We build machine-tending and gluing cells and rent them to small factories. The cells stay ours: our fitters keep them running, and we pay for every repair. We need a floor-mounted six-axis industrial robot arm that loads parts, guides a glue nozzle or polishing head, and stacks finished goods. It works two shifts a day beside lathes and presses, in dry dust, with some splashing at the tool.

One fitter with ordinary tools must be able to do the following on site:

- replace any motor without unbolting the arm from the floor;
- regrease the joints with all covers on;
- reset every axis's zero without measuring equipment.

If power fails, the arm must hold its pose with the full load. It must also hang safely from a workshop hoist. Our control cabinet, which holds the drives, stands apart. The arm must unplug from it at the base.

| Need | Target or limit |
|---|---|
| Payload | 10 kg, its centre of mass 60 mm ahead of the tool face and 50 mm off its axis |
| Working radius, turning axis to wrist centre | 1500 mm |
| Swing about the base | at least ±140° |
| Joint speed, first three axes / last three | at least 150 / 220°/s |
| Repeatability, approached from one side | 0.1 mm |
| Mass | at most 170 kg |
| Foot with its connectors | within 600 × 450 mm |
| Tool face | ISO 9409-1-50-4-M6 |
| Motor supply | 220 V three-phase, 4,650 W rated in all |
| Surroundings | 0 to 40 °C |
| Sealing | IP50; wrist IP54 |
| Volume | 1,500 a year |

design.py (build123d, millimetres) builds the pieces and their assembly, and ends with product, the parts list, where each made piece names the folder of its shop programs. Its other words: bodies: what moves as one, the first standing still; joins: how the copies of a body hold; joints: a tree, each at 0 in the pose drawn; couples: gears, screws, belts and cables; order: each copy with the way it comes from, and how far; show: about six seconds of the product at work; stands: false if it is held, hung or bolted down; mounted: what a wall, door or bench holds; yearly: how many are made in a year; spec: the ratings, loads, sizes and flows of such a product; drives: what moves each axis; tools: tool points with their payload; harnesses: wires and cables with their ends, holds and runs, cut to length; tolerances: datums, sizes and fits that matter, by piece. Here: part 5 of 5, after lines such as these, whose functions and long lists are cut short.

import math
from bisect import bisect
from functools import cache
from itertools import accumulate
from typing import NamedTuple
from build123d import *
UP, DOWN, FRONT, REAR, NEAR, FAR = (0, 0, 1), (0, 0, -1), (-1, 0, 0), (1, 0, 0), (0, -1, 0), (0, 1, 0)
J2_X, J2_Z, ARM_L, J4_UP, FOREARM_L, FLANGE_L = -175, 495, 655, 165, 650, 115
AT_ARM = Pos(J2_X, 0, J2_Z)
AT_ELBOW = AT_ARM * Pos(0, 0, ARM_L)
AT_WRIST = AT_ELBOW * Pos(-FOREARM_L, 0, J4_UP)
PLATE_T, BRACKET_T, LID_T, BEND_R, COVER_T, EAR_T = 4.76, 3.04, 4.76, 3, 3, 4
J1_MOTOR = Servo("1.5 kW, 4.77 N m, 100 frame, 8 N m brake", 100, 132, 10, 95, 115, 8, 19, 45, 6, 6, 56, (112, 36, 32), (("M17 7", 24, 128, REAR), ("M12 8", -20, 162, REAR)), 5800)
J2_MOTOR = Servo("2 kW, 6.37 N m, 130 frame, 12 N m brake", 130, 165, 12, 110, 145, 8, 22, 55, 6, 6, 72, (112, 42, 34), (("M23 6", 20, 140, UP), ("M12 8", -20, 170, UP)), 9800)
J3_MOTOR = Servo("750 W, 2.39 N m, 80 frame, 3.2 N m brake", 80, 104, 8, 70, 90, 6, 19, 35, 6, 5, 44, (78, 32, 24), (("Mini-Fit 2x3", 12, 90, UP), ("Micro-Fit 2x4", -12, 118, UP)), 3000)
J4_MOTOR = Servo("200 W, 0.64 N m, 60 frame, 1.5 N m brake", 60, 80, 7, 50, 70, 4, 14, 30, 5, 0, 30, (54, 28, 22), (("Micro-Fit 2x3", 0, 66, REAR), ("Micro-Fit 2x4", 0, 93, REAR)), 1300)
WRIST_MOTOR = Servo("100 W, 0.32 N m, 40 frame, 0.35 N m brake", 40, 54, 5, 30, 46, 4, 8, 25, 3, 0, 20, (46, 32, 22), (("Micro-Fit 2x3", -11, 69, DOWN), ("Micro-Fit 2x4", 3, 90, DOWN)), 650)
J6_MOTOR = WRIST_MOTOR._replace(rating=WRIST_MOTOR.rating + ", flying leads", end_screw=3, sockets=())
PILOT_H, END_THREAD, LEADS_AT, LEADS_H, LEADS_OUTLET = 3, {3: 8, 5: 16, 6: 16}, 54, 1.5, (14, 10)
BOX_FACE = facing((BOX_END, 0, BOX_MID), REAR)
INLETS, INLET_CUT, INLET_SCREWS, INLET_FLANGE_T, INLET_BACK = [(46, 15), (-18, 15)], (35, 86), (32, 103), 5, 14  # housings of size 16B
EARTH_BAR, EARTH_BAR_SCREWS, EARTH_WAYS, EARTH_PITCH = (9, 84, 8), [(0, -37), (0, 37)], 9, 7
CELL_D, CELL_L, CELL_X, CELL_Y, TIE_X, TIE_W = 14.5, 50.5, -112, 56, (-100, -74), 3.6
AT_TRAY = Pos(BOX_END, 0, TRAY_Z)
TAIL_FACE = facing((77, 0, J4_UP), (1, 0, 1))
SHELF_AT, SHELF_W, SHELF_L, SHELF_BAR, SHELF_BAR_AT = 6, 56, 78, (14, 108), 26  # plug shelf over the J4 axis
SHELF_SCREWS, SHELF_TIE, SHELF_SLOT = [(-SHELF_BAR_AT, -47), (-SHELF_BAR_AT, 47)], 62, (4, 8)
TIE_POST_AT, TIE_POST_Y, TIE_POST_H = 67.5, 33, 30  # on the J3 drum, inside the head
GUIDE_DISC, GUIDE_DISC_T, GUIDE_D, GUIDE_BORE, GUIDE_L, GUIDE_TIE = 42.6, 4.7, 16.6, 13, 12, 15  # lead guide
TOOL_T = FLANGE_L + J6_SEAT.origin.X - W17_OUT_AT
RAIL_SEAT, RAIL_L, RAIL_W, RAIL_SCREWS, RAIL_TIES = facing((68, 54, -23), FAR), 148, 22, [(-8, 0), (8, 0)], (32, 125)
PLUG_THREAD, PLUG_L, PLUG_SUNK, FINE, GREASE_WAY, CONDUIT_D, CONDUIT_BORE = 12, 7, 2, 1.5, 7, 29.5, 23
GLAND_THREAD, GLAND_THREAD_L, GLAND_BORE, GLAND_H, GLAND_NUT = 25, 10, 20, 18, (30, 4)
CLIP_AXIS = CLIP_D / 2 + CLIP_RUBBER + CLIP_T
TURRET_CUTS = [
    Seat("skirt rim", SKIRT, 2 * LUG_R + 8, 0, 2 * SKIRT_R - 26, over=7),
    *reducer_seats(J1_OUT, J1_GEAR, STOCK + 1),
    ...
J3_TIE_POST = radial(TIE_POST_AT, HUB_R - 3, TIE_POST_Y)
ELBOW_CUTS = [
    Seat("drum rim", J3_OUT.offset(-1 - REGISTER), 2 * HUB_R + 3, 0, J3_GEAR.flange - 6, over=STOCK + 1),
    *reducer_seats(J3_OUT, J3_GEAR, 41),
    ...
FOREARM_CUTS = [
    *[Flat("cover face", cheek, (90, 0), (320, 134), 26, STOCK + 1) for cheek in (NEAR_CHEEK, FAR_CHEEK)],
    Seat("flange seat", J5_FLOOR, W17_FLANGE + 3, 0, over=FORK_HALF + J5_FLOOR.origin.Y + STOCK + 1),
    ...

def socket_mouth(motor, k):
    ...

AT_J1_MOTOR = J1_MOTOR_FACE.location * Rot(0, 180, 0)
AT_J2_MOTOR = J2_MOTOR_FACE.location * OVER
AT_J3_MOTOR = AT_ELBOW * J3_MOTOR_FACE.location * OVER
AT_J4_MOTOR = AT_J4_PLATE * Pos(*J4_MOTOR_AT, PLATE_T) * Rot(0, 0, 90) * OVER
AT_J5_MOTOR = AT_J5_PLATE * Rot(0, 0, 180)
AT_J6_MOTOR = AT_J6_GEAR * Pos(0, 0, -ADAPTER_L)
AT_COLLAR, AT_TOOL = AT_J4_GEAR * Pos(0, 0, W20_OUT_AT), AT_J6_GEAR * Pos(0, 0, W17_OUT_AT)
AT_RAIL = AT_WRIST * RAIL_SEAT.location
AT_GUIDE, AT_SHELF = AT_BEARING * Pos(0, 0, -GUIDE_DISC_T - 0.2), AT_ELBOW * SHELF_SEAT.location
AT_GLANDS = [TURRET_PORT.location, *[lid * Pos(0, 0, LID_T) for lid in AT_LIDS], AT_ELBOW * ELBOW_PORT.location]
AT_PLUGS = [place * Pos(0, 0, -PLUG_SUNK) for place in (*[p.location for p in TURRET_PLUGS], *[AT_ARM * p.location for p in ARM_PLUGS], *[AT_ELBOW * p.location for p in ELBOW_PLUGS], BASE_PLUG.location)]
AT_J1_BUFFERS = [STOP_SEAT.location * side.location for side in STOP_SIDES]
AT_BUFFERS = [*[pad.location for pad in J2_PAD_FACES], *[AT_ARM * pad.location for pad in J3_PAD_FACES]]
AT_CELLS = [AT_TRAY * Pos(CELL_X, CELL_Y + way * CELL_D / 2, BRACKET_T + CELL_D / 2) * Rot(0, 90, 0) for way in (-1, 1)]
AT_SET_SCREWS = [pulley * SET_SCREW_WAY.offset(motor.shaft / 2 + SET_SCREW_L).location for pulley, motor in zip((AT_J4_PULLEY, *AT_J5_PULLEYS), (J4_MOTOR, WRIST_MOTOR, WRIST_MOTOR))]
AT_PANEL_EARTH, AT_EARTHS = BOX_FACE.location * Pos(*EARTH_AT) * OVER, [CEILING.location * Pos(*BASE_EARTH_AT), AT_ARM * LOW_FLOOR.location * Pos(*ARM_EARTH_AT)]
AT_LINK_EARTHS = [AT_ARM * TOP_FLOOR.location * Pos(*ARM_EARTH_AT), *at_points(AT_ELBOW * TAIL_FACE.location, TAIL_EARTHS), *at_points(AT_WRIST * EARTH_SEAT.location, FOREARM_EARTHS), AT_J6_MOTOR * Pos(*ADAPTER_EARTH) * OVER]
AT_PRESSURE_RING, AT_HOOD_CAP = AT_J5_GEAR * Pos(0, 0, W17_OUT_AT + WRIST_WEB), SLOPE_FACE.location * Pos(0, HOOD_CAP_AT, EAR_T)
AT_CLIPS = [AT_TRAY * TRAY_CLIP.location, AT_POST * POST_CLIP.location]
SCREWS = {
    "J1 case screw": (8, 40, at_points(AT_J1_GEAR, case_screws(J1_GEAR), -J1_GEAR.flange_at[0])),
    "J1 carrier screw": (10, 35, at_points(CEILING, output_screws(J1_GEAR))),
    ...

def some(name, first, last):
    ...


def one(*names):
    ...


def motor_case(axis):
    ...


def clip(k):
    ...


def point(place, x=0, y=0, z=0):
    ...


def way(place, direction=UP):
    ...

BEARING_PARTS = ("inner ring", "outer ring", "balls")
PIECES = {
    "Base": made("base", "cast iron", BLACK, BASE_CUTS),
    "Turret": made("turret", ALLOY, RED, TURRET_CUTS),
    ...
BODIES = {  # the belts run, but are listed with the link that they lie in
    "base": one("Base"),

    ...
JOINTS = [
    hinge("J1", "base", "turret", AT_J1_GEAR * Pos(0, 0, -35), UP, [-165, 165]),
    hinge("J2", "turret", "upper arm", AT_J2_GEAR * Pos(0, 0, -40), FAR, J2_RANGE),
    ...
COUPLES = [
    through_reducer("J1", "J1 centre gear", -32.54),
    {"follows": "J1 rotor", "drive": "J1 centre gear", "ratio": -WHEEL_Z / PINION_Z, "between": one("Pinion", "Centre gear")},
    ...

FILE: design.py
# The seals grip by the oversize of their rubber shells, and are drawn at the size of their seats
JOINS = [["J1 seal-1", "Turret-1", "press"], ["J4 seal-1", "Elbow housing-1", "press"], ["Wrist bearing outer ring-1", "Wrist body-1", "press"],
         ["Gear bearing inner ring-1", "Centre gear-1", "press"], ["Nose bearing outer ring-1", "Elbow housing-1", "press"], ["Collar sleeve-1", "Collar-1", "press"], ["Zero hole plug-1", "Forearm-1", "press"],
         ["Gear bearing outer ring-1", "Turret-1", "glue"], ["Nose bearing inner ring-1", "Collar sleeve-1", "glue"],  # medium-strength retaining compound, which sets once the reducer's screws have placed the ring
         *[[f"{name}-{k}", f"{seat}-1", "press"] for name, seats in (("Link dowel", ("J1 reducer output", "J2 reducer output", "J3 reducer output")), ("Buffer dowel", ("Turret", "Turret", "Upper arm", "Upper arm")),
                                                                    ("Wrist dowel", ("Collar", "J5 reducer output", "J6 reducer output", "Flange hub"))) for k, seat in enumerate(seats, 1)],
         *[[tie, held, "tie"] for tie in some("Cable tie", 1, 2) for held in ("Battery tray-1", *some("Backup cell", 1, 2))]]


def put(copies, side=None, travel=60):
    return {"put": [copies] if isinstance(copies, str) else copies, **({"from": list(side), "travel": travel} if side else {})}


def screw_in(name, first=1, last=None, travel=8):
    _, length, places = SCREWS[name]
    return put(some(name, first, last or len(places)), way(places[first - 1]), length + travel)


def screw_in_from_side(name, centre, *washer):
    _, length, places = SCREWS[name]
    return [{"put": [f"{piece}-{k}"], "path": [[(length + 2) * v for v in way(place)], list(place.position - (centre * Pos(0, 0, (centre.inverse() * place).position.Z)).position)]}
            for k, place in enumerate(places, 1) for piece in (*washer, name)]


def group(name, *steps):
    return {"group": name, "steps": list(steps)}


def servo(axis):
    return [*motor_case(axis), f"{axis} motor rotor-1"]


def reducer(axis, parts=("case", "output", "input")):
    return one(*[f"{axis} reducer {part}" for part in parts])


def fit_buffers():
    return [step for k, place in enumerate(AT_BUFFERS, 1) for step in (*[put(f"{name}-{k}", way(place), 25) for name in ("Buffer dowel", "Buffer", "Buffer holder")], screw_in("Buffer screw", 2 * k - 1, 2 * k))]


def fit_j1_buffers():
    return [step for k, place in enumerate(AT_J1_BUFFERS, 1) for step in (put(f"J1 buffer-{k}", way(place), 20), put(some("J1 buffer screw", 2 * k - 1, 2 * k), way(place), 24))]


def fit_link_earths(first, last):
    side = way(AT_LINK_EARTHS[first - 1])
    return [put(some("Link earth washer", first, last), side), put(some("Link lock washer", first, last), side), screw_in("Link earth screw", first, last)]


def fit_clip(k):
    return [put(clip(k), way(AT_CLIPS[k - 1]), 20), screw_in("Clip screw", k, k)]


def bearing(place):
    return one(*[name for part in BEARING_PARTS if (name := f"{place} bearing {part}") in PIECES])


def lid_with_gland(name, k):
    return group(name.lower(), put(f"{name}-1"), put(f"Conduit gland-{k + 1}", FAR, 30), put(f"Gland nut-{k}", NEAR, 30))


# The belts are not wound: each is slipped over its pulleys with the motor slid in, then tensioned in the plate's slots
# The earth and clip screws are run in loose, and made tight once ring terminals and bundle are in place
# Liquid sealant, which is not drawn, goes under the flanges of the J4, J5 and J6 units, the forearm's root, the pivot and the wrist covers
# It also closes the J6 unit's grease room at the adapter: under the motor's flange, and over the tip of the tightened earth screw
ORDER = [
    put("Base-1"),  # on a stand that leaves its underside open
    group("J1 reducer", put(reducer("J1")), put("J1 O-ring-1", UP), put("Link dowel-1", DOWN), put("Centre gear-1", UP), screw_in("Centre gear screw"), put(bearing("Gear"), UP)),
    group("turret", put("Turret-1"), put("J1 seal-1", DOWN, 140), put("@J1 reducer", DOWN, 130), screw_in("J1 case screw")),
    put("J1 carrier O-ring-1", UP), put("@turret", UP), screw_in("J1 carrier screw"),
    group("tube", put("Cable tube-1"), put("Tube O-ring-1", UP, 150)), put("@tube", DOWN, 340), screw_in("Tube screw"), put("Earth washer-1", DOWN), put("Earth lock washer-1", DOWN), screw_in("Earth screw", 1, 1),
    group("post", put("Cable post-1"), *fit_clip(2)), put("@post", UP, 240), screw_in("Post screw", travel=240), put("J1 motor O-ring-1", UP, 220),
    group("J1 motor", put(servo("J1")), put("Pinion-1", DOWN), put("End washer-1", DOWN), screw_in("Pinion screw")), put("@J1 motor", UP, 220), screw_in("J1 motor screw"),
    group("J2 reducer", put(reducer("J2", ("case", "output"))), put("J2 O-ring-1", NEAR), put("Link dowel-2", FAR)), put("@J2 reducer", FAR, 140), screw_in("J2 case screw"),
    group("J2 motor", put(servo("J2")), put("J2 motor O-ring-1", FAR), put("J2 reducer input-1", FAR), screw_in("J2 input screw")), put("@J2 motor", NEAR, 280), screw_in("J2 motor screw"),
    group("upper arm", put("Upper arm-1"), put(some("Carrier O-ring", 1, 2), NEAR), put("Earth washer-2", FAR, 100), put("Earth lock washer-2", FAR, 100), screw_in("Earth screw", 2, 2), *fit_link_earths(1, 1)),
    put("@upper arm", FAR, 90), put(some("J2 washer", 1, 6), FAR, 100), screw_in("J2 carrier screw"),
    group("J3 reducer", put(reducer("J3", ("case", "output"))), put("J3 O-ring-1", NEAR), put("Link dowel-3", FAR)),
    group("J3 motor", put(servo("J3")), put("J3 motor O-ring-1", FAR), put("J3 reducer input-1", FAR), screw_in("J3 input screw")),
    group("J4 motor", put(servo("J4")), put("J4 motor plate-1", FRONT), screw_in("J4 motor screw"), put("J4 pulley-1", FRONT), put("Set screw-1", way(AT_SET_SCREWS[0]), 12)),
    group("J4 reducer", put(reducer("J4")), put("Hollow pulley-1", REAR), screw_in("Hollow pulley screw")),
    group("collar", put("Collar-1"), put("Collar sleeve-1", REAR)),
    group("elbow", put("Elbow housing-1"), put("@J3 reducer", FAR, 100), screw_in("J3 case screw"), put("@J3 motor", NEAR, 200), screw_in("J3 motor screw"), put("Tie post-1", way(J3_TIE_POST.location), 140),
          {"put": ["@J4 motor"], "path": [[2, 0, 0], [0, 0, 5], [18, 0, 14], [160, 0, 160]]}, put(some("Washer", 1, 4), REAR, 20), screw_in("Motor plate screw", 1, 4),
          put("@J4 reducer", FRONT, 140), screw_in("J4 case screw"), {"put": ["J4 belt-1"], "in_place": "wound"}, put(bearing("Nose"), FRONT), put("J4 seal-1", FRONT),
          put("@collar", FRONT, 80), screw_in("J4 output screw"), put("Wrist dowel-1", FRONT),  # the nose bearing centres the collar
          put("Cable liner-1", FRONT, 160), screw_in("Liner screw"), {"put": ["Plug shelf-1"], "path": [[30, 0, 0], [120, 0, 120]]}, screw_in("Shelf screw"), *fit_link_earths(2, 3)),
    put("@elbow", NEAR, 80), put(some("J3 washer", 1, 6), FAR, 100), screw_in("J3 carrier screw"),
    group("J5 reducer", put(reducer("J5")), put("J5 pulley-1", NEAR), put("Set screw-2", way(AT_SET_SCREWS[1]), 12)),
    group("J5 motor", put(servo("J5")), put("J5 motor plate-1", NEAR), *screw_in_from_side("J5 motor screw", AT_J5_MOTOR), put("J5 pulley-2", NEAR), put("Set screw-3", way(AT_SET_SCREWS[2]), 12)),
    group("J6 drive", put("Motor adapter-1"), *fit_link_earths(6, 6), put(servo("J6"), REAR), screw_in("J6 motor screw"),
          put("J6 reducer input-1", FRONT), screw_in("J6 input screw"), put(reducer("J6", ("case", "output")), FRONT)),
    put("Forearm-1", FRONT), *screw_in_from_side("Forearm screw", AT_COLLAR, "Forearm washer"), *fit_link_earths(4, 5),
    put("@J5 reducer", NEAR), screw_in("J5 case screw"), {"put": ["Wrist body-1"], "path": [[0, 2.2, 0], [-140, 0, 0]]}, put("Wrist dowel-2", FAR, 120), put("Pressure ring-1", FAR, 120), screw_in("J5 output screw"),
    put("@J6 drive", FRONT, 130), screw_in("J6 case screw"),  # its leads go in first, lie in their groove, and are drawn out at the side
    put("Lead guide-1", FAR), put(bearing("Wrist"), FAR), put("Wrist pivot-1", FAR), screw_in("Pivot screw"), put("Cable rail-1", FAR), screw_in("Rail screw", travel=30),
    put("Wrist dowel-3", FRONT), put("Flange hub-1", FRONT), screw_in("J6 output screw"), put("Wrist dowel-4", FRONT), put("Tool flange-1", FRONT), screw_in("Tool flange screw"),
    put("@J5 motor", NEAR, 130), put(some("Washer", 5, 8), NEAR, 30), screw_in("Motor plate screw", 5, 8), {"put": ["J5 belt-1"], "in_place": "wound"},
    *[put(f"Grease plug-{k + 1}", way(place), 240) for k, place in enumerate(AT_PLUGS)],  # each chamber is first filled to 80% with grease, its outlet open
    put(["Conduit gland-1", "Conduit gland-4"], FAR, 30),
    group("panel", put("Connector panel-1"), put(some("Base connector", 1, 2), REAR), screw_in("Inlet screw"), put("Battery tray-1", FRONT), screw_in("Tray screw"), *fit_clip(1),
          put("Earth bar-1", FRONT), put(some("Bar lock washer", 1, 2), FRONT), screw_in("Panel earth screw"),
          put(some("Standoff", 1, 4), UP, 12), put("Encoder board-1", UP, 10), screw_in("Board screw"), put(some("Backup cell", 1, 1), UP), put(some("Backup cell", 2, 2), UP), {"put": some("Cable tie", 1, 2), "in_place": "tied"}),
    put("@panel", REAR, 160), screw_in("Panel screw"), put("Floor plate-1", DOWN), screw_in("Floor plate screw"),
    lid_with_gland("Lower arm lid", 1), lid_with_gland("Upper arm lid", 2), put("@lower arm lid", FAR), put("@upper arm lid", FAR), screw_in("Lid screw"),  # lids and glands hang loose on the bundle while it is drawn in
    group("stop", put("Stop block-1"), *fit_j1_buffers()), put("@stop", REAR), screw_in("Stop screw"), *fit_buffers(),
    put("Motor hood-1", UP, 220), screw_in("Hood screw"), put("Hood cap-1", way(AT_HOOD_CAP)), screw_in("Hood cap screw"), put("Shoulder cover-1", NEAR, 100), screw_in("Shoulder cover screw"),
    put("Elbow cap-1", NEAR), screw_in("Elbow cap screw"), put("Elbow cover-1", way(TAIL_FACE.location)), screw_in("Elbow cover screw"),
    put("Zero hole plug-1", FAR),  # after J5's zero is set
    put("Wrist cover-1", NEAR), screw_in("Wrist cover screw", 1, 7), put("Wrist cover-2", FAR), screw_in("Wrist cover screw", 8, 14),
]


def drive(axis, rated, peak, speed):
    return {"joint": axis, "by": one(f"{axis} motor stator", f"{axis} motor rotor"), "rated": rated, "peak": peak, "speed": speed, "brake": True}


# Supply rails. All but the cells' come from the control cabinet, whose stop button cuts the drives and lets the brakes fall.
#   Motors: 220 V three-phase from six servo drives, through base connector 1, five pins an axis (U, V, W, brake + and -):
#     J1 7.5 A, J2 9.5 A, J3 4 A, J4 1.6 A, J5 and J6 1.1 A, and three times that for seconds.
#   Brakes: 24 V from each drive's brake output, 0.3 to 0.9 A, in the motor's plug.
#   Encoders: 5 V, 0.1 A each, and a data pair to each drive, through base connector 2, the encoder board and six screened cables.
#     Each screen goes by its drain through pin 5 of every plug to the board, and from there to the tray and to base connector 2.
#   Turn counters: 3.6 V from the two cells, each through 100 ohms and a diode on the board, and the same cables.
#   Earth: from the leading PE contact of base connector 1 to the bar on the panel; from there one core to each motor's frame
#     and so to its link, and leads of their own to the base and the upper arm. From the upper arm, leads with ring terminals and no plug
#     bond the elbow (2.5 mm2), the forearm and the wrist (1.5 mm2): under 0.05 ohm from the connector to the wrist.
# The fuses are in the cabinet. The air line for the tool is left out
# Across J1, J4 and J5 the wires lie loose and greased, with no cover, so that each twists by itself
PHASES = {1: ("1.5 mm2", 7.5, 0.7), 2: ("2.5 mm2", 9.5, 0.9), 3: ("0.75 mm2", 4, 0.45), 4: ("AWG22 PTFE", 1.6, 0.35), 5: ("AWG22 PTFE", 1.1, 0.3), 6: ("AWG22 PTFE", 1.1, 0.3)}  # wire, motor amps, brake amps
ENCODER_CABLE_D, WRIST_PAIR_D = 4.6, 2.4


def power_wires(axis, start, end, pins=range(1, 7)):
    """To a six-pole plug. Of pins, a number is a pin of start, a name is a terminal elsewhere."""
    size, amps, brake = PHASES[axis]
    cores = [(f"U{axis}", size, "red", amps), (f"V{axis}", size, "white", amps), (f"W{axis}", size, "black", amps), ("PE", size, "green-yellow", 0), (f"BK{axis}+", "AWG22 PTFE", "brown", brake), (f"BK{axis}-", "AWG22 PTFE", "blue", brake)]
    return [[net, pin if isinstance(pin, str) else f"{start}.{pin}", f"{end}.{k + 1}", f"{wire} flex 600 V {colour}", load] for k, (pin, (net, wire, colour, load)) in enumerate(zip(pins, cores))]


def base_pins(axis):
    u, v, w, *brake = range(5 * axis - 4, 5 * axis + 1)
    return u, v, w, f"bar.{axis}", *brake


def encoder_cores(axis):
    return [("VBAT", 1, "orange", 0.001), ("GND", 2, "grey", 0.001), ("+5V", 3, "red", 0.1), ("GND", 4, "black", 0.1), ("SCREEN", 5, "clear", 0), (f"SD{axis}P", 6, "blue", 0.02), (f"SD{axis}N", 7, "violet", 0.02)]


def encoder_cable(axis, start):
    return {"kind": "7x0.14 screened robot cable, three twisted pairs and a drain", "d": ENCODER_CABLE_D, "from": start, "to": f"encoder{axis}", "cores": [[net, str(pin), str(pin), colour, amps] for net, pin, colour, amps in encoder_cores(axis)]}


def motor_ends(axis, place, motor):
    mouths = [place * socket_mouth(motor, k).location for k in (0, 1)]
    return {f"{name}{axis}": {"on": f"J{axis} {piece}-1", "by": plug[0], "at": point(mouth), "out": way(mouth), "row": way(mouth, REAR), "fitted_in_place": True}
            for name, piece, plug, mouth in zip(("motor", "encoder"), ("brake", "encoder"), motor.sockets, mouths)}


def inlet_end(k):
    copy = f"Base connector-{k + 1}"
    return {"on": copy, "drawn": copy, "by": "heavy-duty 40", "amps": 16, "at": point(BOX_FACE.location, *INLETS[k], PLATE_T - INLET_BACK), "out": FRONT, "row": UP, "keyed": "coding pins"}


def inline_ends(out, mate=None):
    return {name: {"on": "Cable rail-1", "by": plug, "at": point(AT_RAIL, 74, across, BRACKET_T + 4), "out": out, "row": UP, "fitted_in_place": True, **({"mates": f"{mate}.{name}"} if mate else {})}
            for name, plug, across in (("motor6", "Micro-Fit 2x3", 10), ("encoder6", "Micro-Fit 2x4", -3))}


def shelf_ends(out, prefix="", mate=None):
    """The wrist's four plugs part behind the J4 belt, so that belt, reducer and forearm come off without a wire being drawn."""
    return {prefix + name: {"on": "Plug shelf-1", "by": plug, "at": point(AT_SHELF, -BRACKET_T - 5, 0, along), "out": out, "row": REAR, "fitted_in_place": True, "keyed": "numbered sleeves", **({"mates": mate + name} if mate else {})}
            for name, plug, along in (("encoder5", "Micro-Fit 2x4", 20), ("encoder6", "Micro-Fit 2x4", 36), ("motor5", "Micro-Fit 2x3", 51), ("motor6", "Micro-Fit 2x3", 72))}


def link_earth_end(k, out):
    return {"on": f"Link earth screw-{k}", "by": "ring M4", "at": point(AT_LINK_EARTHS[k - 1]), "out": out, "row": way(AT_LINK_EARTHS[k - 1]), "fitted_in_place": True}


def earth_lead(start, end, size="1.5 mm2 PTFE"):
    return ["PE", f"{start}.1", f"{end}.1", f"{size} flex green-yellow"]


def in_clip(k, along):
    return {"by": f"Cable clip lining-{k}", "at": point(AT_CLIPS[k - 1], z=CLIP_AXIS), "along": along}


def in_gland(k):
    return {"by": f"Conduit gland-{k + 1}", "at": point(AT_GLANDS[k], z=GLAND_H - 5), "along": FAR}


def on_arm(*points):
    return [point(AT_ARM, *p) for p in points]


def on_elbow(*points):
    return [point(AT_ELBOW, *p) for p in points]


def on_wrist(*points):
    return [point(AT_WRIST, *p) for p in points]


LINK_NETS = ["+5V", "+5V", *[f"SD{axis}{pole}" for axis in PHASES for pole in "PN"], "GND", "GND", "SCREEN", "SCREEN"]
HARNESSES = [
    {"name": "Arm", "after": "@panel",
     "ends": {"power": inlet_end(0),
              "bar": {"on": "Earth bar-1", "by": "ferrule", "at": point(AT_PANEL_EARTH, z=EARTH_BAR[2]), "out": FRONT, "row": UP, "pitch": EARTH_PITCH},
              "base earth": {"on": "Earth screw-1", "by": "ring M5", "at": point(AT_EARTHS[0]), "out": NEAR, "row": DOWN},
              "arm earth": {"on": "Earth screw-2", "by": "ring M5", "at": point(AT_EARTHS[1]), "out": UP, "row": FAR, "fitted_in_place": True},
              "arm bond": link_earth_end(1, UP), "elbow earth": link_earth_end(2, NEAR),
              **{f"board{axis}": {"board": "Encoder board-1", "ref": f"J{axis}", "keyed": "numbered sleeves and stepped lengths"} for axis in PHASES},
              **motor_ends(1, AT_J1_MOTOR, J1_MOTOR), **motor_ends(2, AT_J2_MOTOR, J2_MOTOR), **motor_ends(3, AT_J3_MOTOR, J3_MOTOR),
              **motor_ends(4, AT_J4_MOTOR, J4_MOTOR), **shelf_ends(FAR, mate="Forearm.elbow ")},
     "holds": {"tray": in_clip(1, FRONT), "post": in_clip(2, UP),
               "turret": in_gland(0), "shoulder": {**in_gland(1), "after": "@lower arm lid"}, "arm": {**in_gland(2), "after": "@upper arm lid"}, "elbow": in_gland(3),
               "drum": {"tie": "Tie post-1", "at": point(AT_ELBOW * J3_TIE_POST.location, -10, 0, TIE_POST_H - 5), "along": way(J3_TIE_POST.location)}},
     "runs": [["power", 150, "tray"], ["bar", 178, "tray"], *[[f"board{axis}", length, "tray"] for axis, length in zip(PHASES, (140, 130, 125, 120, 120, 120))],
              ["tray", 330, [90, -50, 60], [45, -105, 90], [50, -70, 160], "base earth"],
              ["tray", 720, [95, 45, 70], [20, 100, 35], [-70, 75, 28], [-75, 5, 28], [-20, -10, 50], [0, 0, 110], [0, 0, 190], [0, 0, 320], "post"],  # its loop shares the turn of J1, and lets the panel come out 160
              {"via": ["post", 125, [-12, 6, 430], [-42, 18, 448], "motor1"], "cover": "braid"}, ["post", 135, [-12, -8, 436], [-27, -18, 468], "encoder1"],
              {"via": ["post", 215, [-30, -10, 424], [-120, -30, 400], "motor2"], "cover": "braid"}, ["post", 210, [-25, -15, 430], [-100, -65, 432], "encoder2"],
              {"via": ["post", 145, [0, 32, 426], "turret"], "cover": "braid"},
              {"via": ["turret", 520, *on_arm((174, 215, -67), (160, 305, -61), (88, 355, -34), (14, 315, -5)), "shoulder"], "cover": f"conduit {CONDUIT_BORE}"},
              {"via": ["shoulder", 730, *on_arm((0, 156, 55), (0, 160, 330), (0, 146, 570)), "arm"], "cover": "braid"},
              ["shoulder", 120, *on_arm((-6, 165, 25)), "arm earth"], ["arm", 105, *on_elbow((-6, 145, 22)), "arm bond"], ["elbow", 145, *on_elbow((34, 48, 182), (46, 22, 198)), "elbow earth"],
              {"via": ["arm", 470, *on_elbow((2, 268, 10), (12, 305, 78), (20, 262, 150), (22, 185, 165)), "elbow"], "cover": f"conduit {CONDUIT_BORE}"},
              {"via": ["elbow", 130, *on_elbow((44, 46, 145)), "drum"], "cover": "braid"}, ["drum", 170, *on_elbow((42, 17, 56), (56, -5, 5)), "motor3"], ["drum", 175, *on_elbow((44, 20, 56), (56, -35, 22)), "encoder3"],
              ["elbow", 140, *on_elbow((34, 40, 160), (52, 5, 156)), "motor4"], ["elbow", 180, *on_elbow((50, 52, 172), (80, 20, 190)), "encoder4"],
              ["elbow", 105, "encoder5"], ["elbow", 105, "encoder6"], ["elbow", 105, "motor5"], ["elbow", 110, "motor6"]],
     "wires": [*[wire for axis in PHASES for wire in power_wires(axis, "power", f"motor{axis}", base_pins(axis))],
               *[["PE", f"bar.{pin}", end, "2.5 mm2 flex green-yellow"] for pin, end in enumerate(("arm earth.1", "base earth.1", "power.PE"), 7)], earth_lead("arm bond", "elbow earth", "2.5 mm2")],
     "cables": [encoder_cable(axis, f"board{axis}") for axis in PHASES]},
    {"name": "Forearm", "after": "J5 belt-1",
     "ends": {**shelf_ends(NEAR, "elbow "), **motor_ends(5, AT_J5_MOTOR, WRIST_MOTOR), **inline_ends(REAR, "J6 leads"), "elbow bond": link_earth_end(3, FAR), "forearm earth": link_earth_end(4, REAR)},
     "holds": {"shelf": {"tie": "Plug shelf-1", "at": point(AT_SHELF, SHELF_AT - 0.5, 0, SHELF_TIE), "along": FRONT},
               "forearm": {"tie": "Cable rail-1", "at": point(AT_RAIL, RAIL_TIES[1], 0, BRACKET_T + 5), "along": FRONT}},
     "runs": [*[[f"elbow {name}", length, *on_elbow((x + 12, -y, 178), (x + 45, -y - 4, 176), (98, -28, 170), (84, 0, 166)), "shelf"] for name, length, x, y in (("encoder5", 230, 3, 54), ("encoder6", 205, 19, 50))],
              *[[f"elbow {name}", length, *on_elbow((x + 12, -38, 180), (72, -22, 178), (74, -2, 168)), "shelf"] for name, length, x in (("motor5", 140, 34), ("motor6", 115, 50))],
              ["shelf", 560, *on_elbow((-20, 0, J4_UP), (-135, 0, J4_UP)), *on_wrist((400, -12, 0), (310, 6, -4), (240, 44, -18)), "forearm"],
              ["forearm", 100, *on_wrist((165, 64, 2), (150, 45, 12)), "motor5"], ["forearm", 195, *on_wrist((150, 78, -24), (108, 78, 0), (125, 76, 30), (146, 62, 10)), "encoder5"], ["forearm", 45, "motor6"], ["forearm", 44, "encoder6"],
              ["elbow bond", 135, *on_elbow((56, -28, 200), (86, -10, 186)), "shelf"], ["forearm", 120, *on_wrist((160, 58, -8), (120, 56, 24)), "forearm earth"]],
     "wires": [*[wire for axis in (5, 6) for wire in power_wires(axis, f"elbow motor{axis}", f"motor{axis}")], earth_lead("elbow bond", "forearm earth")],
     "cables": [encoder_cable(axis, f"elbow encoder{axis}") for axis in (5, 6)]},
    {"name": "J6 leads", "after": "Rail screw-1",
     "ends": {"leads": {"on": "J6 brake-1", "by": "lead", "at": point(AT_J6_MOTOR, J6_MOTOR.frame / 2 + LEADS_H, 0, -LEADS_AT), "out": FAR, "pitch": 0.5}, **inline_ends(FRONT),
              "forearm bond": link_earth_end(5, REAR), "wrist earth": {**link_earth_end(6, way(AT_J6_MOTOR, FAR)), "after": "Link earth screw-6"}},
     "holds": {"guide": {"tie": "Lead guide-1", "at": point(AT_GUIDE, z=GUIDE_TIE), "along": FAR, "after": "Lead guide-1"},
               "cheek": {"tie": "Cable rail-1", "at": point(AT_RAIL, RAIL_TIES[0], 0, BRACKET_T + 3), "along": REAR}},
     "runs": [["leads", GUIDE_TIE - LEADS_H, "guide"], ["guide", 151, *on_wrist((6, 66, -15), (30, 76, -36), (70, 67, -38)), "cheek"], ["cheek", 37, "motor6"], ["cheek", 36, "encoder6"],
              ["wrist earth", 70, point(AT_J6_MOTOR, 24, 11, -10), *on_wrist((-24, 21.4, 0), (-10, 21.4, 0), (-4.5, 27, 0)), "guide"], ["cheek", 75, *on_wrist((122, 58, -4)), "forearm bond"]],
     "wires": [*power_wires(6, "leads", "motor6"), earth_lead("forearm bond", "wrist earth"), *[[net, f"leads.{pin + 6}", f"encoder6.{pin}", f"AWG26 PTFE flex {colour}", amps] for net, pin, colour, amps in encoder_cores(6)[:4]]],
     "cables": [{"kind": "3x0.08 screened robot cable, a twisted pair and a drain", "d": WRIST_PAIR_D, "from": "leads", "to": "encoder6", "cores": [[net, str(pin + 6), str(pin), colour, amps] for net, pin, colour, amps in encoder_cores(6)[4:]]}]},
    {"name": "Encoder link", "after": "Board screw-1",
     "ends": {"signals": inlet_end(1), "link": {"board": "Encoder board-1", "ref": "J7"}},
     "runs": [{"via": ["signals", 80, "link"], "cover": "twisted"}],
     "wires": [[net, f"signals.{k + 1}", f"link.{k + 1}", "AWG26 " + ("grey" if net == "SCREEN" else {"V": "red", "D": "black", "P": "blue", "N": "violet"}[net[-1]]), 0.02 if net[0] == "S" else 0.3] for k, net in enumerate(LINK_NETS)]},
    *[{"name": f"Cell {k}", "after": "Cable tie-1",
       "ends": {"cell": {"on": f"Backup cell-{k}", "by": "lead", "at": point(place, z=CELL_L), "out": REAR}, "socket": {"board": "Encoder board-1", "ref": f"BT{k}", "keyed": "either cell fits either socket"}},
       "runs": [["cell", 65 + 25 * k, point(AT_TRAY, -48, CELL_Y - 12, 22 + 6 * k), "socket"]],
       "wires": [[f"CELL{k}", "cell.1", "socket.1", "AWG26 red", 0.001], ["GND", "cell.2", "socket.2", "AWG26 black", 0.001]]} for k, place in enumerate(AT_CELLS, 1)],
]


def squared(first, second):
    """The second of a link's two joint seats is held to the first, face and bore."""
    face = lambda seat: point(seat.plane.location, y=seat.d / 2 + 3)
    wall = lambda seat: point(seat.plane.location, y=seat.d / 2, z=-0.6 * seat.depth)
    return {"general": "ISO 2768-mK", "datums": [face(first), wall(first)], "features": [{"at": face(second), "place": 0.04}, {"at": wall(second), "position": 0.08}]}


TOLERANCES = {piece: squared(*[cut for cut in cuts if cut.name in ("reducer bore", "reducer pilot", "root bore")])
              for piece, cuts in (("Turret", TURRET_CUTS), ("Elbow housing", ELBOW_CUTS), ("Forearm", FOREARM_CUTS))}

product = {
    "name": "Six-axis industrial robot arm, 10 kg, 1500 mm",
    "yearly": 1500,
    "pieces": PIECES,
    "bodies": BODIES,
    "joins": JOINS,
    "joints": JOINTS,
    "couples": COUPLES,
    "order": ORDER,
    "harnesses": HARNESSES,
    "tolerances": TOLERANCES,
    "drives": [drive("J1", 420, 1225, 190), drive("J2", 600, 1500, 173), drive("J3", 167, 412, 223), drive("J4", 25, 50, 250), drive("J5", 22, 54, 270), drive("J6", 11, 33, 337)],
    "tools": [{"on": "Tool flange-1", "at": point(AT_TOOL, z=TOOL_T), "payload_kg": 10}],
    "show": [{"move": {"J1": -70, "J2": -45, "J3": -15, "J5": -30}, "seconds": 1.3},
             {"move": {"J1": -70, "J2": -58, "J3": -12, "J5": -20, "J6": 90}, "seconds": 0.6},
             {"move": {"J1": 0, "J2": 10, "J3": -10, "J5": -90, "J6": 0}, "seconds": 1.2},
             {"move": {"J1": 100, "J2": -35, "J3": 35, "J4": 90, "J5": 60, "J6": -180}, "seconds": 1.5},
             {"move": {"J1": 0, "J2": 0, "J3": 0, "J4": 0, "J5": 0, "J6": 0}, "seconds": 1.4}],
    "stands": False,
    "mounted": ["Base-1"],
    "spec": {"grams": 150000, "volts": 220, "watts": 4650, "ip": 50, "celsius": [0, 40], "mates": [["Tool flange-1", "PCD 50"]]},
}
